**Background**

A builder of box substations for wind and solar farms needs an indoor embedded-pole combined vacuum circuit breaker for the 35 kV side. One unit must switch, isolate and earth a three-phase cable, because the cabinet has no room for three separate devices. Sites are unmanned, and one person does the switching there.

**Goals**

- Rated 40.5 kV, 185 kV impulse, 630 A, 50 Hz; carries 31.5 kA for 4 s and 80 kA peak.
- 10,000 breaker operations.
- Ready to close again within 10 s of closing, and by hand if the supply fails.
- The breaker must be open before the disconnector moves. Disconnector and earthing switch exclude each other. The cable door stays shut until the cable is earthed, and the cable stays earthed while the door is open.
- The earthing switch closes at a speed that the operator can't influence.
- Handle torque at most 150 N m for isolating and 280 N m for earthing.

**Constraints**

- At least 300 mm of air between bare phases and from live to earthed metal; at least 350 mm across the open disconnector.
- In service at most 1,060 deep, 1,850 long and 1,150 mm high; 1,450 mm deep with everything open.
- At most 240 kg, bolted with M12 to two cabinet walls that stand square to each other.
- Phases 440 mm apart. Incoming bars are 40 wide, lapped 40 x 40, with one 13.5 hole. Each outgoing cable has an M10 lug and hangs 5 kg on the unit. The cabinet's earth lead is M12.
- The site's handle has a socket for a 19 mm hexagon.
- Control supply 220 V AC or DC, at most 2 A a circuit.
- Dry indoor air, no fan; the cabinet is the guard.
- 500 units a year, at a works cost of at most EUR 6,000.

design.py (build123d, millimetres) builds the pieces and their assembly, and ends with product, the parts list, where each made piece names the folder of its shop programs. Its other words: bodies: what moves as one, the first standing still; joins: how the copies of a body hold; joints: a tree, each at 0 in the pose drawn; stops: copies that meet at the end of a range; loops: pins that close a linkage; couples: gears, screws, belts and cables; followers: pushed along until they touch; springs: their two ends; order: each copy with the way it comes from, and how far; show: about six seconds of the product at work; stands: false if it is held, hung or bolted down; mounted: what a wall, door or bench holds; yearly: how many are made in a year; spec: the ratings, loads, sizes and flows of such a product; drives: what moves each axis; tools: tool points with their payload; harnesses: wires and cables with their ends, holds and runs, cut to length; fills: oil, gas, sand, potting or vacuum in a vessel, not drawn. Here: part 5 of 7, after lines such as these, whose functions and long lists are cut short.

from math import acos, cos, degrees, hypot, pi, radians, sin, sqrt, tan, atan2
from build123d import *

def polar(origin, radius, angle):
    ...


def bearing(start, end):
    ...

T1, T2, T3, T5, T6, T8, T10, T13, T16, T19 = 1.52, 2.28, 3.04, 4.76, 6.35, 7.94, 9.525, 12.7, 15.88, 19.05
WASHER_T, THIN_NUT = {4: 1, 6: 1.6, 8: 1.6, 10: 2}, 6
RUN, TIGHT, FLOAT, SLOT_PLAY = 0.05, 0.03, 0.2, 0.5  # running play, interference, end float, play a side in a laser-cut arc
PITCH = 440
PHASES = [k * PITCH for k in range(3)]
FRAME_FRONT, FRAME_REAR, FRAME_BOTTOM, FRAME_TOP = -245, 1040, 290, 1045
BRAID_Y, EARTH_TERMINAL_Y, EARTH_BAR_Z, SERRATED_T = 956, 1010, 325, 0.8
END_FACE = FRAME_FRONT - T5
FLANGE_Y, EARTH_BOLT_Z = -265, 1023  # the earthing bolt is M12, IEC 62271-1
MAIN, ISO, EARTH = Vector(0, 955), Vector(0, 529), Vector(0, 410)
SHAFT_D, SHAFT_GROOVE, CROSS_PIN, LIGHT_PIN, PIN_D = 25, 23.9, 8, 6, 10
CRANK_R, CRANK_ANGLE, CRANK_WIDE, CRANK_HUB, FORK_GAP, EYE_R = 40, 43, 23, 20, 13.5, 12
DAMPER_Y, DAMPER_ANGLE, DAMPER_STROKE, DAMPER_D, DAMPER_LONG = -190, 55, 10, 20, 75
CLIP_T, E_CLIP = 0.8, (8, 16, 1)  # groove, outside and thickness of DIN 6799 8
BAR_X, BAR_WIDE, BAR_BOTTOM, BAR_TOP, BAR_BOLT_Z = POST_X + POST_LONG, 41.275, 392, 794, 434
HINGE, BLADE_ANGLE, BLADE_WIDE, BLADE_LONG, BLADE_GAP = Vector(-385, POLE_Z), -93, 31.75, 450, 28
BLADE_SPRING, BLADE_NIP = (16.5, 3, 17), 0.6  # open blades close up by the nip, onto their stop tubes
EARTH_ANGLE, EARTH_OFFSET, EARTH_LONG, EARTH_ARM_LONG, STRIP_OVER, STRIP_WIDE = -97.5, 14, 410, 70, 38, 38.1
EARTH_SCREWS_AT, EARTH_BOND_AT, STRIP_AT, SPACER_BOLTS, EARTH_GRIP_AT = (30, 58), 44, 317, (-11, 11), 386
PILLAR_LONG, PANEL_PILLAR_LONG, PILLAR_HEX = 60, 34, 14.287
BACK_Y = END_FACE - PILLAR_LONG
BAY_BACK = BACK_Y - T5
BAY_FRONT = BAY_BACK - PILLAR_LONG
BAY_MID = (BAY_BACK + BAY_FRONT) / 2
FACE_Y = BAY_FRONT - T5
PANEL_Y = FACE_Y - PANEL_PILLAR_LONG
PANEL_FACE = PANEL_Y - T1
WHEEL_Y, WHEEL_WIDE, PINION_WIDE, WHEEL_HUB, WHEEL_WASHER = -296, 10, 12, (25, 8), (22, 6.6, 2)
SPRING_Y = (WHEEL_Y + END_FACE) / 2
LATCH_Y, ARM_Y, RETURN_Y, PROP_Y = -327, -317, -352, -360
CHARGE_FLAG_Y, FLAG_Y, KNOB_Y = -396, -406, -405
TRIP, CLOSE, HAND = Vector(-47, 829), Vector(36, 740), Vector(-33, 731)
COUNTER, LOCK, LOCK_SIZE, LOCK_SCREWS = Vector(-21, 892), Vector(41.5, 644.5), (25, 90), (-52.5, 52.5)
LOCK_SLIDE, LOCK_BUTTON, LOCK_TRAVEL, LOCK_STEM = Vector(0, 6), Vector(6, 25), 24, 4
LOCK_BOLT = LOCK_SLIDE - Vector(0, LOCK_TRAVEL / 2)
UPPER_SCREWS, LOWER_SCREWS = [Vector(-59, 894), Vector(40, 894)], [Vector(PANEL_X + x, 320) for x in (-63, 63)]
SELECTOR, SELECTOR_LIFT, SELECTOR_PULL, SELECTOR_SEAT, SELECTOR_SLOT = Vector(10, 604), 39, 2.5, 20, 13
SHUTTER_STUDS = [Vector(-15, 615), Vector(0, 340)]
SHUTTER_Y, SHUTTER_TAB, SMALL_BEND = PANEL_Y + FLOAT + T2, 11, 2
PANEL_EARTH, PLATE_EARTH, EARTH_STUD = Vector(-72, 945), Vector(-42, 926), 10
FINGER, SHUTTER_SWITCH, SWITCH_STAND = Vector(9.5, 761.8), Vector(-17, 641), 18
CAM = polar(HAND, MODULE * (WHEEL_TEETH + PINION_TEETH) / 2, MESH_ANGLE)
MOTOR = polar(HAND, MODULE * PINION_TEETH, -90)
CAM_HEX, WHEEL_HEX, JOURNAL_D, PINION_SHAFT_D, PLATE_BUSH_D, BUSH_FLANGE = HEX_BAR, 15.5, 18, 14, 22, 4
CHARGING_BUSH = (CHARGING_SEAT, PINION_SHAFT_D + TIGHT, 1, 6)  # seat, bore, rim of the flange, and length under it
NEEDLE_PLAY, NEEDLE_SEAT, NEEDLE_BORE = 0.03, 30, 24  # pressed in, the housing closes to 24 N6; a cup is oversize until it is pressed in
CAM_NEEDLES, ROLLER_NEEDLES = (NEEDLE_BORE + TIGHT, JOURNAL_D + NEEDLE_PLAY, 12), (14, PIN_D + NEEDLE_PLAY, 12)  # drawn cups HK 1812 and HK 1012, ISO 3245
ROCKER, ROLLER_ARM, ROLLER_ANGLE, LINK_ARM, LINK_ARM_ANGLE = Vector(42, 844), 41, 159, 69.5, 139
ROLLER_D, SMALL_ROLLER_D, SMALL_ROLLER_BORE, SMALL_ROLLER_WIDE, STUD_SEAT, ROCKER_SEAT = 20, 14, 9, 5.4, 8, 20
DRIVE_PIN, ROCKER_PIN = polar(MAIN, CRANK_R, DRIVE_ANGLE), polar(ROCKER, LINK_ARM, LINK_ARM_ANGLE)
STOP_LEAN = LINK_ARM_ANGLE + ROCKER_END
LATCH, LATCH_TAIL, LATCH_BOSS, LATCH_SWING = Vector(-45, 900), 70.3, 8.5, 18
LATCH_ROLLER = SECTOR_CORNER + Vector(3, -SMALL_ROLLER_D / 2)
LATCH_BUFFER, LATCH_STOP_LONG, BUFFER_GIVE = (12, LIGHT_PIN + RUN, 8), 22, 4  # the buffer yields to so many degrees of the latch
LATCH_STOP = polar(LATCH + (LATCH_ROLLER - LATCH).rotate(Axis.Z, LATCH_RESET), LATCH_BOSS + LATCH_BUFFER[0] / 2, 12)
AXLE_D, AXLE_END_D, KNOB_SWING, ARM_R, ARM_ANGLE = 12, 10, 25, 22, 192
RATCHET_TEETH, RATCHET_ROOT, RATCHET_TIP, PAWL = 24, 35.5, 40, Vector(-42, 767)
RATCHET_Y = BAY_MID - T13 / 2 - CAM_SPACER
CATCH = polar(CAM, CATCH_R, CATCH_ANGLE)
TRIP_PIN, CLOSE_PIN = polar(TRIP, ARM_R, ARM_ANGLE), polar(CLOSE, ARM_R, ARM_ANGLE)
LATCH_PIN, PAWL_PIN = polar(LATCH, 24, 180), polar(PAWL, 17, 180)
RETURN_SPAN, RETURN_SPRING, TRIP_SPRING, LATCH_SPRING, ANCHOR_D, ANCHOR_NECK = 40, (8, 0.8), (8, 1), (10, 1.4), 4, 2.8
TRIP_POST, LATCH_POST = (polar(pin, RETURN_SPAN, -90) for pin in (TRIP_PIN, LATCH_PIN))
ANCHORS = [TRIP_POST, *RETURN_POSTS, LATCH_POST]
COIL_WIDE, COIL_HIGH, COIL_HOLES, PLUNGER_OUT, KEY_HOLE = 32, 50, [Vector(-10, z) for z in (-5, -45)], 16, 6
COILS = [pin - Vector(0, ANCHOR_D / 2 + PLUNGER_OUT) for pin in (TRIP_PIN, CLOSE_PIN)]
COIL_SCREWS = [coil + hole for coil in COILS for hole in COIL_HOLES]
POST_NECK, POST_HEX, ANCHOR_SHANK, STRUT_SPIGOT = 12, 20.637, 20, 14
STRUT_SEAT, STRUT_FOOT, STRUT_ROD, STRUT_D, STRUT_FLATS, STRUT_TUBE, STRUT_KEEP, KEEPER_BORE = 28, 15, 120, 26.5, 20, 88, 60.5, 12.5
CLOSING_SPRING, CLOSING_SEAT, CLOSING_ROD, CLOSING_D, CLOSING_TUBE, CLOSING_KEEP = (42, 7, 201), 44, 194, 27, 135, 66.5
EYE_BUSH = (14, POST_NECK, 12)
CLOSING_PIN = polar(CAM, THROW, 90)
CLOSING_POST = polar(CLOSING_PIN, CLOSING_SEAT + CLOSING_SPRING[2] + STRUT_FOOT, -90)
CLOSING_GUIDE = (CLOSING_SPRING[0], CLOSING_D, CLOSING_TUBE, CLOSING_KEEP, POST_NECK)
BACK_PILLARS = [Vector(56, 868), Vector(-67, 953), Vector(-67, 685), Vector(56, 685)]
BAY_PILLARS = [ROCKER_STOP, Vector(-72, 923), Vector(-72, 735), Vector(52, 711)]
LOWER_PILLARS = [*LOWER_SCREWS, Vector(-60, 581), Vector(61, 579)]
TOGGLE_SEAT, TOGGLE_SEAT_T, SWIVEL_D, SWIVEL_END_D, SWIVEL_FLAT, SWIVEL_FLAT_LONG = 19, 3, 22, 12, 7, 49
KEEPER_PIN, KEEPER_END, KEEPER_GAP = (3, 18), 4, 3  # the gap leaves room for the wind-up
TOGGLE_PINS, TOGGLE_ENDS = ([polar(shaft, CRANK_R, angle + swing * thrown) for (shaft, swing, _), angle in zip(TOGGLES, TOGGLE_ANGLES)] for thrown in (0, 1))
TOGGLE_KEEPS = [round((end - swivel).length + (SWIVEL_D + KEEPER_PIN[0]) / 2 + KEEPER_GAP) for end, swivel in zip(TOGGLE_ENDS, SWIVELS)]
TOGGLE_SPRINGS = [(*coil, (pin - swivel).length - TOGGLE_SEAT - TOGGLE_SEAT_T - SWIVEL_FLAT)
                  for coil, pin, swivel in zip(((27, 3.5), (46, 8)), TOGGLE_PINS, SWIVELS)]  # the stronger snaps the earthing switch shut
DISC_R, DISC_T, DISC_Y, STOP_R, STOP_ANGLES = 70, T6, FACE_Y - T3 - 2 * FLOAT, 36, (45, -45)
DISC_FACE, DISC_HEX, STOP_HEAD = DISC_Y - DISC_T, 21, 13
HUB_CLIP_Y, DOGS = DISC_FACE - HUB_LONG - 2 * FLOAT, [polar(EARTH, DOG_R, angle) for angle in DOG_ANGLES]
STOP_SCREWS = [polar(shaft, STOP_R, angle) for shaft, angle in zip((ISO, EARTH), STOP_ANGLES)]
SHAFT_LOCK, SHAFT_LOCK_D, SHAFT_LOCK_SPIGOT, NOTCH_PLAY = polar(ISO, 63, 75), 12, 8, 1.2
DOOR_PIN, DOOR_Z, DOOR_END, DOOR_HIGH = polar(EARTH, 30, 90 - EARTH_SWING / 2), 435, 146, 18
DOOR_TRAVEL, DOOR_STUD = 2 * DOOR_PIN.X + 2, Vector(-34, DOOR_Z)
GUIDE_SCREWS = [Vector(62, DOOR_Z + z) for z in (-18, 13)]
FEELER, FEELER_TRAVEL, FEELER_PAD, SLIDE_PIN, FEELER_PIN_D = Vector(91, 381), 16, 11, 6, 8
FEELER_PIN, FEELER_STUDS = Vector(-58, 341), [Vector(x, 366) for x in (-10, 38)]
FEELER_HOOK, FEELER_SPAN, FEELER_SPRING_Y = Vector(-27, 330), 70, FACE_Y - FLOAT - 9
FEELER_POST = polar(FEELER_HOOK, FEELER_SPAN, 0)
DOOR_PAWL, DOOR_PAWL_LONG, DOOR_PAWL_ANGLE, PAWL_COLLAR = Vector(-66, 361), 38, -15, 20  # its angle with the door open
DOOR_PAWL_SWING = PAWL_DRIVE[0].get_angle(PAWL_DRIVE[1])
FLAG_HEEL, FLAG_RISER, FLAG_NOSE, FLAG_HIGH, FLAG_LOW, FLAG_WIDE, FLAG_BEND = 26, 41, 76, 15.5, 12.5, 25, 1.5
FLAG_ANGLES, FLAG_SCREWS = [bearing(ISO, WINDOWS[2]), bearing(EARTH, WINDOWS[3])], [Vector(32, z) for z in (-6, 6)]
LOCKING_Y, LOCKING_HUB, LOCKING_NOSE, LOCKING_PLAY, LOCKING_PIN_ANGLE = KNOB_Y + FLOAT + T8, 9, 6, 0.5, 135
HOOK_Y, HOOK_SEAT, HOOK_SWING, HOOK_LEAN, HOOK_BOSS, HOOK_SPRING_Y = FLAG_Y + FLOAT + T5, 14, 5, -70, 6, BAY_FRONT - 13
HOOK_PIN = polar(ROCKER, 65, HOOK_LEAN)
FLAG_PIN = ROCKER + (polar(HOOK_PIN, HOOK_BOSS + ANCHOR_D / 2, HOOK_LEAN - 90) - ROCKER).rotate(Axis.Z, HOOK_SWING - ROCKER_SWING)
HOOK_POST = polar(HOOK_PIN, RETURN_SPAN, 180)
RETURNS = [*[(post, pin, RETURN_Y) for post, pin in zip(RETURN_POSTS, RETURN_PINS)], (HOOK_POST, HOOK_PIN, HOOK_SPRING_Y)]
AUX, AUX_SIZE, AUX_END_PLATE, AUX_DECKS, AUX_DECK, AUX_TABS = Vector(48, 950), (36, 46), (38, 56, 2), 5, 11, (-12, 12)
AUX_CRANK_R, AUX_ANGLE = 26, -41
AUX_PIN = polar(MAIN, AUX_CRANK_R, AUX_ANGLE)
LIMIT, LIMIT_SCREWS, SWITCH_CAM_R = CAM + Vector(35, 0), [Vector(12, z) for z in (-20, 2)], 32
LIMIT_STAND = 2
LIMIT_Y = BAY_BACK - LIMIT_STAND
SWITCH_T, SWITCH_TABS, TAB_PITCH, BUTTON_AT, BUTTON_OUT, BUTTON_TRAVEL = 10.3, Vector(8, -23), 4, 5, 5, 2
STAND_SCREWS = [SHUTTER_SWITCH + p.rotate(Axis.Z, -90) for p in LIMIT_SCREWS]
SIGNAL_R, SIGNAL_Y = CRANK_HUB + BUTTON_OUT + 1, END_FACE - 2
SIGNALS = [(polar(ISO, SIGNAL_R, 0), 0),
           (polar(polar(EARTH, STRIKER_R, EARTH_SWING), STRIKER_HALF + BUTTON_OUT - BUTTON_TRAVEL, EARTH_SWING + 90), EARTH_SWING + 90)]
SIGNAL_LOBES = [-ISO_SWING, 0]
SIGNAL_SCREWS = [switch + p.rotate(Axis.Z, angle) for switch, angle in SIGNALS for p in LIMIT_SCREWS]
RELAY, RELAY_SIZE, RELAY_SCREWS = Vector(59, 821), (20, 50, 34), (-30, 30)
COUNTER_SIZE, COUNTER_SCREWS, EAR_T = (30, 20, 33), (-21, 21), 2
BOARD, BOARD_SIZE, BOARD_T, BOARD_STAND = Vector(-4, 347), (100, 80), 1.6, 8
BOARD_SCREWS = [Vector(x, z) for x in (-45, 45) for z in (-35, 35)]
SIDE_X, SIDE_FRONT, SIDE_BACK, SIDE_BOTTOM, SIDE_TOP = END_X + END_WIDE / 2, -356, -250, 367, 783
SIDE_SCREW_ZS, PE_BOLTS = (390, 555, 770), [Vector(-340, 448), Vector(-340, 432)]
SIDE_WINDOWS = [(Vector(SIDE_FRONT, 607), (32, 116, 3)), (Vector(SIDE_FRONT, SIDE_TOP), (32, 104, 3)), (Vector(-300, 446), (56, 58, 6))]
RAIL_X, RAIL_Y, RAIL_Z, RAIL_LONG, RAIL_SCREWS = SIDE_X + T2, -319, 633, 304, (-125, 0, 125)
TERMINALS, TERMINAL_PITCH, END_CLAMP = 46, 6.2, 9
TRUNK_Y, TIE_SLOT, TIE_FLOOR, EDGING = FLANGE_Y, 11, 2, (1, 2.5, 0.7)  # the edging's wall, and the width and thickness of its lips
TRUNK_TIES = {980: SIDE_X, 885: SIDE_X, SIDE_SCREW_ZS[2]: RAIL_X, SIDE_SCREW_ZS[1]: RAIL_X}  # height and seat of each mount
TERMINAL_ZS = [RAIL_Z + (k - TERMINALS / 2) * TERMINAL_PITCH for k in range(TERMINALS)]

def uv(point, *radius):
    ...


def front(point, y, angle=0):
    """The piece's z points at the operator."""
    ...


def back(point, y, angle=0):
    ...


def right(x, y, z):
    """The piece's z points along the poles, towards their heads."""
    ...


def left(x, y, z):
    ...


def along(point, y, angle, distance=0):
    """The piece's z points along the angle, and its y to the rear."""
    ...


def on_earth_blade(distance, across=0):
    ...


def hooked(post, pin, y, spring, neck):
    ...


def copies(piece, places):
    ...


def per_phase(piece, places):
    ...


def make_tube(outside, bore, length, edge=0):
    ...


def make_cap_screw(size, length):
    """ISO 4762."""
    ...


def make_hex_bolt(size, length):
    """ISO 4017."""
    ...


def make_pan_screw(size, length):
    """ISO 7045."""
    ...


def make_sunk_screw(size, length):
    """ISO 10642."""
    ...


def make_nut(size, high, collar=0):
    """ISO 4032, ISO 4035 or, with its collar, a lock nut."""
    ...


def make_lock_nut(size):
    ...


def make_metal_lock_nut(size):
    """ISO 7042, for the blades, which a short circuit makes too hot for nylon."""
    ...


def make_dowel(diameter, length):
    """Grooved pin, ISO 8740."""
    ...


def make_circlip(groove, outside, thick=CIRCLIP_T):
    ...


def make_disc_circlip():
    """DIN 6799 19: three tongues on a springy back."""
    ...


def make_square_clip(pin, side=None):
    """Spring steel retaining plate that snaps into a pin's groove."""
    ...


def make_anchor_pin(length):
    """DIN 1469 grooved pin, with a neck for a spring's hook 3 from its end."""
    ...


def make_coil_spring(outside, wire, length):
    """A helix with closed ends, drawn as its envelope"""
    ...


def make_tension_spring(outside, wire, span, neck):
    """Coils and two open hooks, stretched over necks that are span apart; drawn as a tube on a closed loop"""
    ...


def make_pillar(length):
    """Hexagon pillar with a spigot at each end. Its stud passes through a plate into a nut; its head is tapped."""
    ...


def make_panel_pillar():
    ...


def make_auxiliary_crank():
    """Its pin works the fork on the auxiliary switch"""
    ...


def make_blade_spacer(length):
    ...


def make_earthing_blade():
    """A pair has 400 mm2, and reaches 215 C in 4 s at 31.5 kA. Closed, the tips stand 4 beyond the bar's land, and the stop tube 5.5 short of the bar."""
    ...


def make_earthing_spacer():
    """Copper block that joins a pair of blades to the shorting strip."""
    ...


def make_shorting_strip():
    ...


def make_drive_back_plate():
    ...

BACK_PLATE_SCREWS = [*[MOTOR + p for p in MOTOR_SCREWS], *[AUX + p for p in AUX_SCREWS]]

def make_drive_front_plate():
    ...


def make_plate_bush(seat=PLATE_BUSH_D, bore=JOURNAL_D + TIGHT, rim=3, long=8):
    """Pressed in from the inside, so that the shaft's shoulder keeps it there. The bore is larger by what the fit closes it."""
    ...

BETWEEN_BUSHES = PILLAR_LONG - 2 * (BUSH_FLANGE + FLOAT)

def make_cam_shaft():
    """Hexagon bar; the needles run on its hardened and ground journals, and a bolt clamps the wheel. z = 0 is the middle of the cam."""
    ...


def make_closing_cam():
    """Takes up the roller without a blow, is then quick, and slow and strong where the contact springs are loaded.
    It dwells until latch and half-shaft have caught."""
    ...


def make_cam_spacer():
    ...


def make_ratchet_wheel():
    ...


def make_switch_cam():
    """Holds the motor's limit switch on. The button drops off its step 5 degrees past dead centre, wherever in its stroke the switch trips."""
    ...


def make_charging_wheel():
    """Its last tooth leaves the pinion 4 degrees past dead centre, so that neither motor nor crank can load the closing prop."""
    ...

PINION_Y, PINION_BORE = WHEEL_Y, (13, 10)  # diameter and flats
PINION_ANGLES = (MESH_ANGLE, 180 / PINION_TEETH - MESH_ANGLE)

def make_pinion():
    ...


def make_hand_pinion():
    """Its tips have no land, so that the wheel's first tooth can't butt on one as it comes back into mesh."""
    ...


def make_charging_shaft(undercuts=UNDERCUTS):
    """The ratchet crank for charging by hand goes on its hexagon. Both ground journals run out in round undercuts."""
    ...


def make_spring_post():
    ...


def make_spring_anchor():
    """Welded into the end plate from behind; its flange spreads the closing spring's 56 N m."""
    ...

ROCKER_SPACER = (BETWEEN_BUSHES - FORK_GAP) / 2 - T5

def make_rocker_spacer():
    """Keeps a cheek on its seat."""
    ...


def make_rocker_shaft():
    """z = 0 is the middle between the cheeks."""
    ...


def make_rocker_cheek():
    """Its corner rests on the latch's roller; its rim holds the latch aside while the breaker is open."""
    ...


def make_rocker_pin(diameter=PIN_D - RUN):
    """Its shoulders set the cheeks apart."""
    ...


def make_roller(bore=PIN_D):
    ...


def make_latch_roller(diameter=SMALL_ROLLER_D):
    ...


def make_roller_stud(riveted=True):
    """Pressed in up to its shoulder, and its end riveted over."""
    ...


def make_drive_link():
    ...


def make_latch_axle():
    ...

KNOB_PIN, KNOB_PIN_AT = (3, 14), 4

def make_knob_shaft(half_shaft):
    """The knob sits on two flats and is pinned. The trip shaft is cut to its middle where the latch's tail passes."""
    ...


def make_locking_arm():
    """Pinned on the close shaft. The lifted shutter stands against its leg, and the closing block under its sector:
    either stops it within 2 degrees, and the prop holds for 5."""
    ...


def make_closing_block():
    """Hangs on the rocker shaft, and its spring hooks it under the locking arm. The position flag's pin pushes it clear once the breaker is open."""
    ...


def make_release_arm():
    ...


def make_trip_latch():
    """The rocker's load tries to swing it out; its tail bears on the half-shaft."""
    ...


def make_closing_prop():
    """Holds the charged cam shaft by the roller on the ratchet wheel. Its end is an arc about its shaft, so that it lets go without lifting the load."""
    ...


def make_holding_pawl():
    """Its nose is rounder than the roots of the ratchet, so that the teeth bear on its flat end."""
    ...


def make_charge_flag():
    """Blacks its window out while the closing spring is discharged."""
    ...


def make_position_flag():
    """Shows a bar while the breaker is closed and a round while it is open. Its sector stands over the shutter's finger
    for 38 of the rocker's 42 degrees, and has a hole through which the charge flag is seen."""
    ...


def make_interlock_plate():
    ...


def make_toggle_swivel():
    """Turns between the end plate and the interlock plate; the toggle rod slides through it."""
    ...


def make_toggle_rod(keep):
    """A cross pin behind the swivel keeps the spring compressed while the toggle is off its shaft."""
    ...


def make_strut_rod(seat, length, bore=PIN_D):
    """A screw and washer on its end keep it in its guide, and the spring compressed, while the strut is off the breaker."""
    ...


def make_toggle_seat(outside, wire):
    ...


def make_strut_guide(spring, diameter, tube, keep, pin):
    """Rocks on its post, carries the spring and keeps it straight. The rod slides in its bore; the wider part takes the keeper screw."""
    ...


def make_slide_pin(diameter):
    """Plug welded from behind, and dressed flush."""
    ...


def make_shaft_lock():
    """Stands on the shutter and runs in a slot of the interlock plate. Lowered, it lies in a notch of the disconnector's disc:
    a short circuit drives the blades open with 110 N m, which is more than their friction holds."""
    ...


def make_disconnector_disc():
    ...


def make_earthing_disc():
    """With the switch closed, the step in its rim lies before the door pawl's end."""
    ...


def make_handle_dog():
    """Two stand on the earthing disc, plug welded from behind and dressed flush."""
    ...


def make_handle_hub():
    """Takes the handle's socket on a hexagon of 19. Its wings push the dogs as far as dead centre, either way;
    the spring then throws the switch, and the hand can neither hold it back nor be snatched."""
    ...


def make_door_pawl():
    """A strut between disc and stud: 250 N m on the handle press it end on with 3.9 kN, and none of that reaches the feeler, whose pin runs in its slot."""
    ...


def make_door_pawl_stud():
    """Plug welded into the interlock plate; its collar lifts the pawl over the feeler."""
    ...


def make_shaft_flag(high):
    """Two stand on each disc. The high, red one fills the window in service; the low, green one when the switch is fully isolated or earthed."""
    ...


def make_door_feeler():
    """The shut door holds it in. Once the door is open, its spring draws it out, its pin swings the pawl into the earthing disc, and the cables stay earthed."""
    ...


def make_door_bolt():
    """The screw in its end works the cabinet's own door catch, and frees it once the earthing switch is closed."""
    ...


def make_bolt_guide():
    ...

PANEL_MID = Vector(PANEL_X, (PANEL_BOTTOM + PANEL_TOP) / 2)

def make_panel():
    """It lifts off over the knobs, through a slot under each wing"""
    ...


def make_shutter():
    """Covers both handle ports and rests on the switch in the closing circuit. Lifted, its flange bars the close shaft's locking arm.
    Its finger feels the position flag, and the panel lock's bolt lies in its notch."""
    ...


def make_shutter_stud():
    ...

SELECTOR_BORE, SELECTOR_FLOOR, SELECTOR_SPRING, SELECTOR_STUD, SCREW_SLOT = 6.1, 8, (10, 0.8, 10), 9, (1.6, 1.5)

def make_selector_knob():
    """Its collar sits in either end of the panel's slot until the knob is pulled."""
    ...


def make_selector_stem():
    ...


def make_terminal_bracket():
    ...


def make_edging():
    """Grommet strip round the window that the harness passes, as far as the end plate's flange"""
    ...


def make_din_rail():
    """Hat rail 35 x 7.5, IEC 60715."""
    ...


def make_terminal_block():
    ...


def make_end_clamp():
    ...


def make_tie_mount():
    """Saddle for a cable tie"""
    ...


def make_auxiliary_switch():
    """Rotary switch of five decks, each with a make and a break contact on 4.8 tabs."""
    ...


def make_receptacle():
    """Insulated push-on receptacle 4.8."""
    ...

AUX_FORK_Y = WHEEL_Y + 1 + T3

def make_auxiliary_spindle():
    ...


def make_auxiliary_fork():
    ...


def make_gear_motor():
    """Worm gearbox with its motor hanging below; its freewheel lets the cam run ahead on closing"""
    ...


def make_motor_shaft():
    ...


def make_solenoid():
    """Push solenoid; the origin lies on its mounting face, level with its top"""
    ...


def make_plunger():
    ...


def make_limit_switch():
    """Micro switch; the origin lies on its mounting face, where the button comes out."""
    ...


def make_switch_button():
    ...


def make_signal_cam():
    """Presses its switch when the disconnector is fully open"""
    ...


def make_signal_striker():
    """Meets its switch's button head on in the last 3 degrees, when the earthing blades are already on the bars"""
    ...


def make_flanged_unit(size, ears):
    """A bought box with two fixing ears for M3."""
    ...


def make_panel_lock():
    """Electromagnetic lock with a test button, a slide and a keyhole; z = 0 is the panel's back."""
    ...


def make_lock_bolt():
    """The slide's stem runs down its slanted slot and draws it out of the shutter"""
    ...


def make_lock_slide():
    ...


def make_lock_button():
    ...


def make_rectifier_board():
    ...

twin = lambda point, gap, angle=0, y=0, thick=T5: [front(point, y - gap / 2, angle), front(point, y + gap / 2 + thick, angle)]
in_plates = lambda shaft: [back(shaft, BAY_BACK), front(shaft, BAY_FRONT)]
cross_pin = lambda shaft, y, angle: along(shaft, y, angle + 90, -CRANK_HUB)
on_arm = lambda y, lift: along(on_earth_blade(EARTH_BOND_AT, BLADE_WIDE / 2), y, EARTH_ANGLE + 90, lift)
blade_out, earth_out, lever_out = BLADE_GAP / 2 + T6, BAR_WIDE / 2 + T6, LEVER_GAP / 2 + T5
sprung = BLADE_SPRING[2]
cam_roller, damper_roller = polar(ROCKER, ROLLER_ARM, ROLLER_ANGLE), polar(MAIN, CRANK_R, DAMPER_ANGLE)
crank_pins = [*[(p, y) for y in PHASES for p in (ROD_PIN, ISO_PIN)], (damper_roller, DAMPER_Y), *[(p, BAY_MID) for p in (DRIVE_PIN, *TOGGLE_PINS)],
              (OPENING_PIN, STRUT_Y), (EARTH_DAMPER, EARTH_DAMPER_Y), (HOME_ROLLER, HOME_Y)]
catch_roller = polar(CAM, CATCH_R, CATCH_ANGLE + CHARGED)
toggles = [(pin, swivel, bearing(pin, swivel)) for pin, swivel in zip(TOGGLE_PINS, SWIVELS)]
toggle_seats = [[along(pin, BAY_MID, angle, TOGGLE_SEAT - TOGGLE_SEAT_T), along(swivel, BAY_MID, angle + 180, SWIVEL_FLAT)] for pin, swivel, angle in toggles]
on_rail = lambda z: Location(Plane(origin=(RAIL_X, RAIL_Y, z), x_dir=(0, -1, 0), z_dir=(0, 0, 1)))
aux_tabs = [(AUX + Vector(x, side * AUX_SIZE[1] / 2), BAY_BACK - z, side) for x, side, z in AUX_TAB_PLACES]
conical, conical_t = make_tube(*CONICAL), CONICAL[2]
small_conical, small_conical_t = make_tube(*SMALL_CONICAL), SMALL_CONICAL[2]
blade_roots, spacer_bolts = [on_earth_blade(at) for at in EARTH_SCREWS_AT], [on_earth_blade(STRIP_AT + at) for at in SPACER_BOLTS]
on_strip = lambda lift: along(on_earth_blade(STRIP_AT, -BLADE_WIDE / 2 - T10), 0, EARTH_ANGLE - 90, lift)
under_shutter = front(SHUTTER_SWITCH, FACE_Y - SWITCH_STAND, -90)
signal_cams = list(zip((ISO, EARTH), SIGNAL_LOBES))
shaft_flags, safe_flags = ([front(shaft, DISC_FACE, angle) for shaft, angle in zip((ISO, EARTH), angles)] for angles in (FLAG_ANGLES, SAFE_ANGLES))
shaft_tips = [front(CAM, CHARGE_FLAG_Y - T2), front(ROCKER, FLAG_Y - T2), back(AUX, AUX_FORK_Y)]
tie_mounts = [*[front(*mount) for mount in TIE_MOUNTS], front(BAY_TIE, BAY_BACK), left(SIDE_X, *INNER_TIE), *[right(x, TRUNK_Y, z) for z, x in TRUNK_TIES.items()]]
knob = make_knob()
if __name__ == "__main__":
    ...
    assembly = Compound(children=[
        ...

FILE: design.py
        *copies(make_hex_bolt(8, 12), [on_arm(y, SERRATED_T) for y in PHASES[:2]]),  # Arm bonding bolt
        *per_phase(make_earthing_blade(), twin(on_earth_blade(0), BAR_WIDE, EARTH_ANGLE, thick=T6)),  # Earthing blade
        *per_phase(make_sunk_screw(8, 65), [front(root, -earth_out) for root in blade_roots]),  # Earthing blade screw
        *per_phase(small_conical, [back(root, earth_out) for root in blade_roots]),  # Earthing blade washer
        *per_phase(make_nut(8, 6.8), [back(root, earth_out + small_conical_t) for root in blade_roots]),  # Earthing blade nut
        *per_phase(make_earthing_spacer(), [front(on_earth_blade(STRIP_AT), 0, EARTH_ANGLE)]),  # Earthing spacer
        *per_phase(make_blade_spacer(BAR_WIDE - BLADE_NIP), [front(on_earth_blade(EARTH_GRIP_AT), BAR_WIDE / 2)]),  # Earthing stop tube
        *per_phase(make_hex_bolt(8, 65), [back(bolt, earth_out) for bolt in spacer_bolts]),  # Earthing spacer bolt
        *per_phase(make_hex_bolt(8, 85), [back(on_earth_blade(EARTH_GRIP_AT), earth_out)]),  # Earthing grip bolt
        *per_phase(make_metal_lock_nut(8), [*[front(bolt, -earth_out) for bolt in spacer_bolts], front(on_earth_blade(EARTH_GRIP_AT), -earth_out - sprung - WASHER_T[8])]),  # Earthing nut
        along(on_earth_blade(STRIP_AT, -BLADE_WIDE / 2), PITCH, EARTH_ANGLE - 90) * make_shorting_strip(),  # Shorting strip-1
        *per_phase(conical, [on_strip(0)]),  # Strip washer
        *per_phase(make_hex_bolt(10, 30), [on_strip(conical_t)]),  # Strip bolt

        *copies(make_pillar(PILLAR_LONG), [*[front(p, END_FACE) for p in BACK_PILLARS], *[front(p, BAY_BACK, STOP_LEAN) for p in BAY_PILLARS]]),  # Drive pillar
        *copies(make_lock_nut(8), [*[back(p, FRAME_FRONT) for p in BACK_PILLARS], *[back(p, BACK_Y) for p in BAY_PILLARS]]),  # Drive pillar nut
        front(CAM, BACK_Y) * make_drive_back_plate(),  # Drive back plate-1
        front(CAM, BAY_FRONT) * make_drive_front_plate(),  # Drive front plate-1
        *copies(make_cap_screw(8, 16), [*[front(p, BAY_BACK) for p in BACK_PILLARS], *[front(p, FACE_Y) for p in BAY_PILLARS + LOWER_PILLARS[2:]]]),  # Pillar screw
        *copies(make_plate_bush(), in_plates(ROCKER)),  # Plate bush
        *copies(make_plate_bush(*CHARGING_BUSH), in_plates(HAND)),  # Charging bush
        *copies(make_plate_bush(NEEDLE_SEAT, NEEDLE_BORE), in_plates(CAM)),  # Needle housing
        *copies(make_tube(*CAM_NEEDLES, 0.5), [seat * Pos(0, 0, -BUSH_FLANGE) for seat in in_plates(CAM)]),  # Cam bearing
        front(CAM, BAY_MID) * make_cam_shaft(),  # Cam shaft-1
        front(CAM, BAY_MID + T13 / 2) * make_closing_cam(),  # Closing cam-1
        *copies(make_cam_spacer(), [back(CAM, BAY_MID + T13 / 2), front(CAM, BAY_MID - T13 / 2)]),  # Cam spacer
        front(CAM, BAY_MID + BETWEEN_BUSHES / 2) * make_switch_cam(),  # Switch cam-1
        front(CAM, RATCHET_Y) * make_ratchet_wheel(),  # Ratchet wheel-1
        front(CAM, WHEEL_Y) * make_charging_wheel(),  # Charging wheel-1
        back(CAM, WHEEL_Y + WHEEL_HUB[1]) * make_tube(*WHEEL_WASHER),  # Wheel washer-1
        back(CAM, WHEEL_Y + WHEEL_HUB[1] + WHEEL_WASHER[2]) * make_hex_bolt(6, 12),  # Wheel bolt-1
        front(HAND, PINION_Y, PINION_ANGLES[0]) * make_hand_pinion(),  # Hand pinion-1
        front(MOTOR, PINION_Y, PINION_ANGLES[1]) * make_pinion(),  # Pinion-1
        *copies(make_circlip(7, 14, 0.9), [back(p, PINION_Y + RUN) for p in (HAND, MOTOR)]),  # Pinion clip
        front(HAND, PINION_Y, PINION_ANGLES[0]) * make_charging_shaft(),  # Charging shaft-1
        front(MOTOR, BAY_BACK) * make_gear_motor(),  # Gear motor-1
        front(MOTOR, PINION_Y, PINION_ANGLES[1]) * make_motor_shaft(),  # Motor shaft-1
        back(CLOSING_PIN, WHEEL_Y) * make_spring_post(),  # Spring post-1
        front(CLOSING_POST, END_FACE) * make_spring_anchor(),  # Spring anchor-1
        along(CLOSING_POST, SPRING_Y, 90) * make_strut_guide(*CLOSING_GUIDE),  # Closing guide-1
        along(CLOSING_POST, SPRING_Y, 90, STRUT_FOOT) * make_coil_spring(*CLOSING_SPRING),  # Closing spring-1
        along(CLOSING_PIN, SPRING_Y, -90, CLOSING_SEAT - TOGGLE_SEAT_T) * make_toggle_seat(*CLOSING_SPRING[:2]),  # Closing seat-1
        along(CLOSING_PIN, SPRING_Y, -90) * make_strut_rod(CLOSING_SEAT, CLOSING_ROD, EYE_BUSH[0]),  # Closing rod-1
        front(CLOSING_PIN, SPRING_Y + EYE_BUSH[2] / 2) * make_tube(*EYE_BUSH, 0.3),  # Eye bush-1
        *copies(make_square_clip(POST_NECK, 21), [back(CLOSING_PIN, SPRING_Y + T13 / 2 + FLOAT), front(CLOSING_POST, SPRING_Y - STRUT_FLATS / 2 - FLOAT)]),  # Closing clip
        front(MAIN, WHEEL_Y, AUX_ANGLE) * make_auxiliary_crank(),  # Auxiliary crank-1
        cross_pin(MAIN, WHEEL_Y - T13 / 2, AUX_ANGLE) * make_dowel(LIGHT_PIN, 2 * CRANK_HUB),  # Auxiliary crank pin-1
        front(ROCKER, BAY_MID) * make_rocker_shaft(),  # Rocker shaft-1
        *copies(make_rocker_cheek(), twin(ROCKER, FORK_GAP, y=BAY_MID)),  # Rocker cheek
        *copies(make_rocker_spacer(), twin(ROCKER, FORK_GAP + 2 * T5, y=BAY_MID, thick=ROCKER_SPACER)),  # Rocker spacer
        *copies(make_roller(), [front(p, y + FORK_GAP / 2 - FLOAT) for p, y in ((damper_roller, DAMPER_Y), *crank_pins[-2:])]),  # Roller
        front(cam_roller, BAY_MID + FORK_GAP / 2 - FLOAT) * make_roller(ROLLER_NEEDLES[0]),  # Cam roller-1
        front(cam_roller, BAY_MID + ROLLER_NEEDLES[2] / 2) * make_tube(*ROLLER_NEEDLES, 0.4),  # Roller bearing-1
        front(cam_roller, BAY_MID) * make_rocker_pin(PIN_D),  # Roller pin-1
        front(ROCKER_PIN, BAY_MID) * make_rocker_pin(),  # Rocker pin-1
        front(ROCKER_PIN, BAY_MID + T13 / 2, bearing(ROCKER_PIN, DRIVE_PIN)) * make_drive_link(),  # Drive link-1
        front(LATCH, LATCH_Y) * make_trip_latch(),  # Trip latch-1
        front(PAWL, RATCHET_Y) * make_holding_pawl(),  # Holding pawl-1
        *copies(make_latch_axle(), [front(p, BACK_Y) for p in (LATCH, PAWL)]),  # Latch axle
        *copies(make_roller_stud(), [front(LATCH_ROLLER, LATCH_Y - T5), back(catch_roller, RATCHET_Y)]),  # Roller stud
        front(LATCH_ROLLER, LATCH_Y - T5 - FLOAT) * make_latch_roller(),  # Latch roller-1
        back(catch_roller, RATCHET_Y + FLOAT) * make_latch_roller(ROLLER_D),  # Catch roller-1
        front(TRIP, BACK_Y) * make_knob_shaft(half_shaft=True),  # Trip shaft-1
        front(CLOSE, BACK_Y) * make_knob_shaft(half_shaft=False),  # Close shaft-1
        front(CLOSE, PROP_Y, bearing(CLOSE, CATCH)) * make_closing_prop(),  # Closing prop-1
        *copies(make_release_arm(), [front(p, ARM_Y, ARM_ANGLE) for p in (TRIP, CLOSE)]),  # Release arm
        *copies(make_anchor_pin(45), [front(p, RETURN_Y + 42) for p in (TRIP_PIN, CLOSE_PIN, LATCH_PIN)]),  # Arm pin
        back(PAWL_PIN, RETURN_Y - 22) * make_anchor_pin(25),  # Pawl pin-1
        *copies(make_anchor_pin(30), [back(p, RETURN_Y - 27) for p in ANCHORS]),  # Anchor pin
        *copies(make_tension_spring(*RETURN_SPRING, RETURN_SPAN, ANCHOR_NECK), [hooked(*ends, RETURN_SPRING, ANCHOR_NECK) for ends in RETURNS]),  # Return spring
        hooked(TRIP_POST, TRIP_PIN, RETURN_Y, TRIP_SPRING, ANCHOR_NECK) * make_tension_spring(*TRIP_SPRING, RETURN_SPAN, ANCHOR_NECK),  # Trip spring-1
        hooked(LATCH_POST, LATCH_PIN, RETURN_Y, LATCH_SPRING, ANCHOR_NECK) * make_tension_spring(*LATCH_SPRING, RETURN_SPAN, ANCHOR_NECK),  # Latch spring-1
        front(LATCH_STOP, BACK_Y) * make_dowel(LIGHT_PIN, LATCH_STOP_LONG),  # Buffer pin-1
        back(LATCH_STOP, BACK_Y - LATCH_STOP_LONG) * make_tube(*LATCH_BUFFER),  # Buffer-1
        *copies(make_solenoid(), [front(p, BAY_BACK) for p in COILS]),  # Solenoid
        *copies(make_plunger(), [along(p, BAY_BACK - COIL_WIDE / 2, 90, -30) for p in COILS]),  # Solenoid plunger
        *copies(make_cap_screw(4, 40), [front(p, BAY_BACK - COIL_WIDE) for p in COIL_SCREWS]),  # Coil screw
        *copies(make_cap_screw(4, 10), [back(p, BACK_Y) for p in BACK_PLATE_SCREWS]),  # Unit screw
        front(CLOSE, LOCKING_Y) * make_locking_arm(),  # Locking arm-1
        along(CLOSE, LOCKING_Y - T8 / 2, LOCKING_PIN_ANGLE, -LOCKING_HUB) * make_dowel(KNOB_PIN[0], 2 * LOCKING_HUB),  # Locking arm pin-1
        front(ROCKER, HOOK_Y) * make_closing_block(),  # Closing block-1
        back(HOOK_PIN, HOOK_SPRING_Y - 17) * make_anchor_pin(20),  # Block pin-1
        front(HOOK_POST, BAY_FRONT) * make_anchor_pin(16),  # Block anchor pin-1
        front(CAM, CHARGE_FLAG_Y) * make_charge_flag(),  # Charge flag-1
        front(ROCKER, FLAG_Y) * make_position_flag(),  # Position flag-1
        back(FLAG_PIN, FLAG_Y - T2) * make_dowel(ANCHOR_D, 8),  # Flag pin-1
        *copies(make_tube(12, 4.3, WASHER_T[4]), shaft_tips),  # Flag washer
        *copies(make_pan_screw(4, 8), [tip * Pos(0, 0, WASHER_T[4]) for tip in shaft_tips]),  # Flag screw

        front(ISO, BAY_FRONT) * make_interlock_plate(),  # Interlock plate-1
        *copies(make_toggle_swivel(), [front(swivel, END_FACE, angle + 180) for _, swivel, angle in toggles]),  # Toggle swivel
        along(TOGGLE_PINS[0], BAY_MID, toggles[0][2]) * make_toggle_rod(TOGGLE_KEEPS[0]),  # Toggle rod-1
        along(TOGGLE_PINS[1], BAY_MID, toggles[1][2]) * make_toggle_rod(TOGGLE_KEEPS[1]),  # Earthing toggle rod-1
        *copies(make_dowel(*KEEPER_PIN), [front(polar(pin, keep, angle), BAY_MID + KEEPER_PIN[1] / 2) for (pin, _, angle), keep in zip(toggles, TOGGLE_KEEPS)]),  # Keeper pin
        *copies(make_toggle_seat(*TOGGLE_SPRINGS[0][:2]), toggle_seats[0]),  # Toggle seat
        *copies(make_toggle_seat(*TOGGLE_SPRINGS[1][:2]), toggle_seats[1]),  # Earthing seat
        along(TOGGLE_PINS[0], BAY_MID, toggles[0][2], TOGGLE_SEAT) * make_coil_spring(*TOGGLE_SPRINGS[0]),  # Toggle spring-1
        along(TOGGLE_PINS[1], BAY_MID, toggles[1][2], TOGGLE_SEAT) * make_coil_spring(*TOGGLE_SPRINGS[1]),  # Earthing spring-1
        front(ISO, DISC_Y) * make_disconnector_disc(),  # Disconnector disc-1
        front(EARTH, DISC_Y) * make_earthing_disc(),  # Earthing disc-1
        front(ISO, DISC_FACE) * make_disc_circlip(),  # Disc circlip-1
        *copies(make_handle_dog(), [front(p, DISC_FACE) for p in DOGS]),  # Handle dog
        front(EARTH, DISC_FACE - FLOAT) * make_handle_hub(),  # Handle hub-1
        front(EARTH, HUB_CLIP_Y) * make_circlip(*E_CLIP),  # Hub clip-1
        front(DOOR_PAWL, FACE_Y) * make_door_pawl_stud(),  # Door pawl stud-1
        front(DOOR_PAWL, DISC_Y, DOOR_PAWL_ANGLE - DOOR_PAWL_SWING) * make_door_pawl(),  # Door pawl-1
        front(DOOR_PAWL, DISC_FACE - FLOAT) * make_circlip(*E_CLIP),  # Door pawl clip-1
        *copies(make_shaft_flag(FLAG_HIGH), shaft_flags),  # Shaft flag
        *copies(make_shaft_flag(FLAG_LOW), safe_flags),  # Safe flag
        *copies(make_pan_screw(4, 6), [flag * Pos(p.X, p.Y, T1) for flag in shaft_flags + safe_flags for p in FLAG_SCREWS]),  # Shaft flag screw
        *copies(make_cap_screw(8, 16), [front(p, FACE_Y) for p in STOP_SCREWS]),  # Stop screw
        *copies(make_lock_nut(8), [back(p, BAY_FRONT) for p in STOP_SCREWS]),  # Stop nut
        front(Vector(DOOR_PIN.X, DOOR_Z), FACE_Y - FLOAT) * make_door_bolt(),  # Door bolt-1
        front(Vector(DOOR_END - 8, DOOR_Z), FACE_Y - FLOAT - T3) * make_cap_screw(6, 16),  # Door bolt screw-1
        back(Vector(DOOR_END - 8, DOOR_Z), FACE_Y - FLOAT) * make_lock_nut(6),  # Door bolt nut-1
        *copies(make_slide_pin(SLIDE_PIN), [front(DOOR_STUD, BAY_FRONT), back(DOOR_PIN, DISC_Y - T5)]),  # Door bolt pin
        front(Vector(GUIDE_SCREWS[0].X, DOOR_Z), BAY_FRONT) * make_bolt_guide(),  # Bolt guide-1
        *copies(make_pan_screw(5, 8), [back(p, BAY_FRONT + T2) for p in GUIDE_SCREWS]),  # Bolt guide screw
        front(FEELER, FACE_Y - FLOAT) * make_door_feeler(),  # Door feeler-1
        *copies(make_slide_pin(FEELER_PIN_D), [front(FEELER_PIN, FACE_Y - FLOAT), *[front(p, BAY_FRONT) for p in FEELER_STUDS]]),  # Feeler pin
        front(FEELER_HOOK, FEELER_SPRING_Y + 9) * make_anchor_pin(12),  # Feeler hook pin-1
        front(FEELER_POST, FEELER_SPRING_Y + 13) * make_anchor_pin(16),  # Feeler anchor pin-1
        hooked(FEELER_POST, FEELER_HOOK, FEELER_SPRING_Y, RETURN_SPRING, ANCHOR_NECK) * make_tension_spring(*RETURN_SPRING, FEELER_SPAN, ANCHOR_NECK),  # Feeler spring-1

        front(PANEL_MID, PANEL_FACE) * make_panel(),  # Panel-1
        back(PANEL_EARTH, PANEL_Y) * make_tube(4, 0, EARTH_STUD),  # Panel earth stud-1
        *copies(make_tube(8, 4.3, SERRATED_T), [back(PANEL_EARTH, PANEL_Y), front(PLATE_EARTH, FACE_Y)]),  # Panel earth lock washer
        back(PANEL_EARTH, PANEL_Y + SERRATED_T) * make_lock_nut(4),  # Panel earth nut-1
        front(PLATE_EARTH, FACE_Y - SERRATED_T) * make_pan_screw(4, 8),  # Panel earth screw-1
        *copies(make_panel_pillar(), [front(p, FACE_Y) for p in UPPER_SCREWS + LOWER_SCREWS]),  # Panel pillar
        *copies(make_nut(8, 4), [back(p, BAY_FRONT) for p in UPPER_SCREWS]),  # Panel pillar nut
        *copies(make_tube(12, 6.4, WASHER_T[6]), [front(p, PANEL_FACE) for p in UPPER_SCREWS + LOWER_SCREWS]),  # Panel washer
        *copies(make_cap_screw(6, 12), [front(p, PANEL_FACE - WASHER_T[6]) for p in UPPER_SCREWS + LOWER_SCREWS]),  # Panel screw
        front(TRIP, KNOB_Y) * knob,  # Trip knob-1
        front(CLOSE, KNOB_Y) * knob,  # Close knob-1
        *copies(make_dowel(*KNOB_PIN), [right(p.X - KNOB_PIN[1] / 2, KNOB_Y - KNOB_PIN_AT, p.Y) for p in (TRIP, CLOSE)]),  # Knob pin
        front(SELECTOR, SHUTTER_Y) * make_shutter(),  # Shutter-1
        back(SHAFT_LOCK, SHUTTER_Y) * make_shaft_lock(),  # Shaft lock-1
        *copies(make_shutter_stud(), [back(p, PANEL_Y) for p in SHUTTER_STUDS]),  # Shutter stud
        *copies(make_circlip(6, 12, 0.7), [back(p, SHUTTER_Y + FLOAT) for p in SHUTTER_STUDS]),  # Shutter clip
        front(SELECTOR, SHUTTER_Y - T2) * make_selector_knob(),  # Selector knob-1
        front(SELECTOR, SHUTTER_Y - T2) * make_selector_stem(),  # Selector stem-1
        back(SELECTOR, SHUTTER_Y) * make_lock_nut(5),  # Selector nut-1
        front(SELECTOR, SHUTTER_Y - T2 - SELECTOR_FLOOR) * make_coil_spring(*SELECTOR_SPRING),  # Selector spring-1
        front(LOCK, PANEL_Y) * make_panel_lock(),  # Panel lock-1
        front(LOCK + LOCK_SLIDE, PANEL_Y - 3) * make_lock_slide(),  # Lock slide-1

        front(LOCK + LOCK_BOLT, PANEL_Y + FLOAT) * make_lock_bolt(),  # Lock bolt-1
        front(LOCK + LOCK_BUTTON, PANEL_Y - 4.5) * make_lock_button(),  # Lock button-1
        *copies(make_pan_screw(4, 6), [front(LOCK + Vector(0, z), PANEL_FACE) for z in LOCK_SCREWS]),  # Lock screw

        front(AUX, BAY_BACK) * make_auxiliary_switch(),  # Auxiliary switch-1
        front(AUX, AUX_FORK_Y, bearing(AUX, AUX_PIN)) * make_auxiliary_spindle(),  # Auxiliary spindle-1
        front(AUX, AUX_FORK_Y, bearing(AUX, AUX_PIN)) * make_auxiliary_fork(),  # Auxiliary fork-1
        back(AUX_PIN, WHEEL_Y - T13) * make_dowel(LIGHT_PIN, 18),  # Auxiliary pin-1
        *copies(make_receptacle(), [along(tab, y, 90 * side) for tab, y, side in aux_tabs]),  # Receptacle
        front(ISO, SIGNAL_Y, SIGNAL_LOBES[0]) * make_signal_cam(),  # Signal cam-1
        front(EARTH, SIGNAL_Y, SIGNAL_LOBES[1]) * make_signal_striker(),  # Signal striker-1
        *copies(make_dowel(LIGHT_PIN, 2 * CRANK_HUB), [cross_pin(shaft, SIGNAL_Y - T13 / 2, lobe) for shaft, lobe in signal_cams]),  # Signal cam pin
        *copies(make_limit_switch(), [front(LIMIT, LIMIT_Y), under_shutter, *[front(p, END_FACE, angle) for p, angle in SIGNALS]]),  # Limit switch
        *copies(make_switch_button(), [along(LIMIT, LIMIT_Y - BUTTON_AT, 180, -BUTTON_TRAVEL), along(SHUTTER_SWITCH, FACE_Y - SWITCH_STAND - BUTTON_AT, 90, -BUTTON_TRAVEL),
                                       *[along(p, END_FACE - BUTTON_AT, angle + 180) for p, angle in SIGNALS]]),  # Limit switch button
        *copies(make_tube(7, 3.2, SWITCH_STAND), [front(p, FACE_Y) for p in STAND_SCREWS]),  # Stand spacer
        *copies(make_tube(7, 3.2, LIMIT_STAND), [front(LIMIT + p, BAY_BACK) for p in LIMIT_SCREWS]),  # Switch spacer
        *copies(make_pan_screw(3, 35), [front(p, FACE_Y - SWITCH_STAND - SWITCH_T) for p in STAND_SCREWS]),  # Stand screw
        *copies(make_pan_screw(3, 16), [*[front(LIMIT + p, LIMIT_Y - SWITCH_T) for p in LIMIT_SCREWS], *[front(p, END_FACE - SWITCH_T) for p in SIGNAL_SCREWS]]),  # Limit switch screw
        front(COUNTER, FACE_Y) * make_flanged_unit(COUNTER_SIZE, [Vector(x, 0) for x in COUNTER_SCREWS]),  # Counter-1
        front(RELAY, END_FACE) * make_flanged_unit(RELAY_SIZE, [Vector(0, z) for z in RELAY_SCREWS]),  # Relay-1
        *copies(make_pan_screw(3, 6), [*[front(COUNTER + Vector(x, 0), FACE_Y - EAR_T) for x in COUNTER_SCREWS], *[front(RELAY + Vector(0, z), END_FACE - EAR_T) for z in RELAY_SCREWS]]),  # Ear screw
        front(BOARD, END_FACE - BOARD_STAND) * make_rectifier_board(),  # Rectifier board-1
        *copies(make_tube(7, 3.2, BOARD_STAND), [front(BOARD + p, END_FACE) for p in BOARD_SCREWS]),  # Board spacer
        *copies(make_pan_screw(3, 16), [front(BOARD + p, END_FACE - BOARD_STAND - BOARD_T) for p in BOARD_SCREWS]),  # Board screw
        right(SIDE_X, RAIL_Y, RAIL_Z) * make_terminal_bracket(),  # Terminal bracket-1
        right(SIDE_X, *uv(SIDE_WINDOWS[-1][0])) * make_edging(),  # Edging-1
        *copies(make_tie_mount(), tie_mounts),  # Tie mount
        *copies(make_pan_screw(5, 8), [mount * Pos(0, 0, TIE_FLOOR) for mount in tie_mounts[:-2]]),  # Tie mount screw
        *copies(make_pan_screw(5, 10), [right(RAIL_X + (TIE_FLOOR if z in TRUNK_TIES else 0), FLANGE_Y, z) for z in SIDE_SCREW_ZS]),  # Terminal bracket screw
        *copies(make_tube(10, 5.3, SERRATED_T), [right(RAIL_X, p.X, p.Y) for p in PE_BOLTS]),  # Protective earth lock washer
        *copies(make_hex_bolt(5, 12), [right(RAIL_X + SERRATED_T, p.X, p.Y) for p in PE_BOLTS]),  # Protective earth bolt
        *copies(make_nut(5, 4.7), [left(SIDE_X, p.X, p.Y) for p in PE_BOLTS]),  # Protective earth nut
        right(RAIL_X, RAIL_Y, RAIL_Z) * make_din_rail(),  # DIN rail-1
        *copies(make_pan_screw(4, 10), [right(RAIL_X + 1, RAIL_Y, RAIL_Z + z) for z in RAIL_SCREWS]),  # Rail screw
        *copies(make_lock_nut(4), [left(SIDE_X, RAIL_Y, RAIL_Z + z) for z in RAIL_SCREWS]),  # Rail nut
        *copies(make_terminal_block(), [on_rail(z) for z in TERMINAL_ZS]),  # Terminal block
        *copies(make_end_clamp(), [on_rail(TERMINAL_ZS[0] - END_CLAMP), on_rail(TERMINAL_ZS[-1] + TERMINAL_PITCH)]),  # End clamp
    ])


# ======== Parts list
TEAL, RESIN, ZINC, BLACK, SILVER = "#1f9fb0 paint", "#8c1c24 plastic", "zinc steel", "blackened steel", "silver"
MILD, SHEET, FREE, C45 = "mild steel S235", "steel DC01", "free-cutting steel 11SMnPb30", "steel C45"
STRUCTURAL, TOUGH, CASE, STAINLESS = "structural steel S355", "alloy steel 42CrMo4", "case-hardening steel 16MnCr5", "stainless steel 304"
EPOXY, COPPER, ALLOY, SPRING, RIVET = "cast epoxy", "copper ETP", "aluminium 6061-T6", "spring steel", "cold-heading steel C10C"
BRASS, BRONZE, OFHC, CONTACT_METAL, SEAL_ALLOY = "brass C360", "phosphor bronze", "copper OFHC", "copper-chromium contact", "nickel alloy Kovar"

MADE = {  # name: count, material, finish
    "Frame channel": (1, MILD, TEAL), "Pole beam": (1, MILD, TEAL), "Post beam": (1, MILD, TEAL), "Frame rib": (1, MILD, TEAL),
    "Front end plate": (1, STRUCTURAL, TEAL), "Rear end plate": (1, MILD, TEAL), "Bearing bracket": (3, MILD, TEAL),
    "Bearing housing": (7, MILD, TEAL), "Rear bracket": (1, MILD, TEAL), "Long pillar": (4, FREE, ZINC),
    "Main shaft": (1, C45, BLACK), "Disconnector shaft": (1, C45, "yellow zinc steel"), "Earthing shaft": (1, TOUGH, "yellow zinc steel"),
    "Fork crank": (10, C45, ZINC), "Disconnector crank": (3, TOUGH, ZINC), "Auxiliary crank": (1, C45, ZINC),
    "Pole body": (3, EPOXY, RESIN), "Insert": (24, BRASS, "brass"), "Post insert": (24, BRASS, "brass"), "Pole conductor": (3, COPPER, SILVER),
    "Fixed stem": (3, OFHC, "copper"), "Moving stem": (3, OFHC, "copper"), "Contact": (3, CONTACT_METAL, "copper"), "Moving contact": (3, CONTACT_METAL, "copper"),
    "End cap": (6, SEAL_ALLOY, "nickel"), "Ceramic": (6, "ceramic Al2O3", "white ceramic"), "Vapour shield": (6, OFHC, "copper"),
    "End shield": (6, STAINLESS, "stainless steel"), "Bellows shield": (3, STAINLESS, "stainless steel"), "Bellows": (3, "stainless steel 316L", "stainless steel"),
    "Stem guide": (3, "PA6 V0", "white plastic"), "Cushion sleeve": (3, "silicone", "grey rubber"),
    "Head base": (3, ALLOY, "aluminium"), "Front head cheek": (3, STAINLESS, "stainless steel"), "Rear head cheek": (3, STAINLESS, "stainless steel"),
    "Head end block": (3, ALLOY, "aluminium"), "Bar block": (3, ALLOY, "aluminium"), "Foil clamp": (3, MILD, ZINC),
    "Push rod": (3, C45, ZINC), "Spring plate": (3, C45, ZINC), "Contact spring": (3, SPRING, BLACK), "Spring seat": (3, FREE, ZINC), "Trunnion": (6, C45, ZINC),
    "Pole lever": (6, STAINLESS, "stainless steel"), "Sliding block": (6, BRONZE, "bronze"), "Lever spacer": (6, FREE, ZINC), "Lever pin": (3, C45, ZINC),
    "Drive rod": (3, EPOXY, RESIN), "Rod eye": (3, C45, ZINC), "Rod stud": (3, C45, ZINC), "Crank pin": (13, C45, ZINC),
    "Outgoing post": (3, EPOXY, RESIN), "Incoming post": (3, EPOXY, RESIN), "Outgoing bar": (3, COPPER, SILVER), "Incoming terminal": (3, COPPER, SILVER),
    "Disconnector blade": (6, COPPER, SILVER), "Blade spring": (9, SPRING, ZINC), "Blade spacer": (3, FREE, ZINC), "Blade pin": (3, C45, ZINC),
    "Disconnector link": (3, EPOXY, RESIN), "Link eye": (3, C45, ZINC), "Link rod": (3, C45, ZINC),
    "Blade stop tube": (3, FREE, ZINC), "Earthing stop tube": (3, FREE, ZINC),
    "Earthing arm": (2, TOUGH, ZINC), "Bonded arm": (1, COPPER, SILVER), "Earthing blade": (6, COPPER, SILVER), "Earthing spacer": (3, COPPER, SILVER), "Shorting strip": (1, COPPER, SILVER),
    "Drive pillar": (8, FREE, ZINC), "Drive back plate": (1, MILD, BLACK), "Drive front plate": (1, MILD, ZINC), "Plate bush": (2, BRONZE, "bronze"),
    "Cam shaft": (1, CASE, BLACK), "Closing cam": (1, CASE, BLACK), "Cam spacer": (2, FREE, BLACK), "Switch cam": (1, MILD, BLACK),
    "Ratchet wheel": (1, CASE, BLACK), "Charging wheel": (1, TOUGH, BLACK), "Pinion": (1, TOUGH, BLACK), "Hand pinion": (1, TOUGH, BLACK), "Charging shaft": (1, CASE, BLACK),
    "Spring post": (1, TOUGH, BLACK), "Closing spring": (1, SPRING, BLACK), "Opening spring": (1, SPRING, BLACK), "Return spring": (3, SPRING, BLACK),
    "Rocker shaft": (1, TOUGH, BLACK), "Rocker cheek": (2, CASE, BLACK), "Rocker pin": (1, CASE, "steel"), "Roller": (3, CASE, "steel"), "Drive link": (1, C45, BLACK),
    "Trip latch": (1, CASE, BLACK), "Holding pawl": (1, CASE, BLACK), "Latch axle": (2, CASE, BLACK), "Roller stud": (2, RIVET, BLACK),
    "Latch roller": (1, CASE, "steel"), "Trip shaft": (1, CASE, BLACK), "Close shaft": (1, CASE, BLACK), "Closing prop": (1, CASE, BLACK),
    "Release arm": (2, MILD, BLACK), "Charge flag": (1, SHEET, "black paint"), "Position flag": (1, SHEET, "red paint"),
    "Interlock plate": (1, MILD, ZINC), "Toggle swivel": (2, TOUGH, ZINC), "Toggle rod": (1, C45, ZINC), "Toggle seat": (2, FREE, ZINC),
    "Earthing seat": (2, FREE, ZINC), "Toggle spring": (1, SPRING, BLACK), "Earthing spring": (1, SPRING, BLACK),
    "Disconnector disc": (1, STRUCTURAL, ZINC), "Earthing disc": (1, TOUGH, ZINC), "Door bolt": (1, MILD, ZINC), "Bolt guide": (1, SHEET, TEAL),
    "Panel": (1, SHEET, TEAL), "Panel pillar": (4, FREE, ZINC), "Shaft lock": (1, MILD, "#f2d000 paint"),
    "Trip knob": (1, "PA6", "#d81e2a plastic"), "Close knob": (1, "PA6", "#0fa573 plastic"),
    "Shutter": (1, SHEET, "#f2d000 paint"), "Shutter stud": (2, MILD, TEAL), "Selector knob": (1, BRASS, "brass"),
    "Selector stem": (1, TOUGH, "yellow zinc steel"), "Selector spring": (1, SPRING, BLACK),
    "Auxiliary fork": (1, MILD, ZINC), "Terminal bracket": (1, SHEET, ZINC), "Rectifier board": (1, "FR4", "green plastic"),
    "Door feeler": (1, STRUCTURAL, ZINC), "Feeler spring": (1, SPRING, BLACK), "Shaft flag": (2, SHEET, "red paint"), "Signal cam": (1, C45, ZINC),
    "Strut post": (1, STRUCTURAL, TEAL), "Strut guide": (1, FREE, ZINC), "Strut seat": (1, FREE, ZINC), "Strut rod": (1, C45, ZINC),
    "Latch spring": (1, SPRING, BLACK), "Needle housing": (2, C45, BLACK), "Cam roller": (1, CASE, "steel"), "Roller pin": (1, CASE, "steel"),
    "Catch roller": (1, CASE, "steel"), "Rocker spacer": (2, FREE, BLACK), "Spring anchor": (1, STRUCTURAL, TEAL), "Inlet pad": (3, MILD, TEAL),
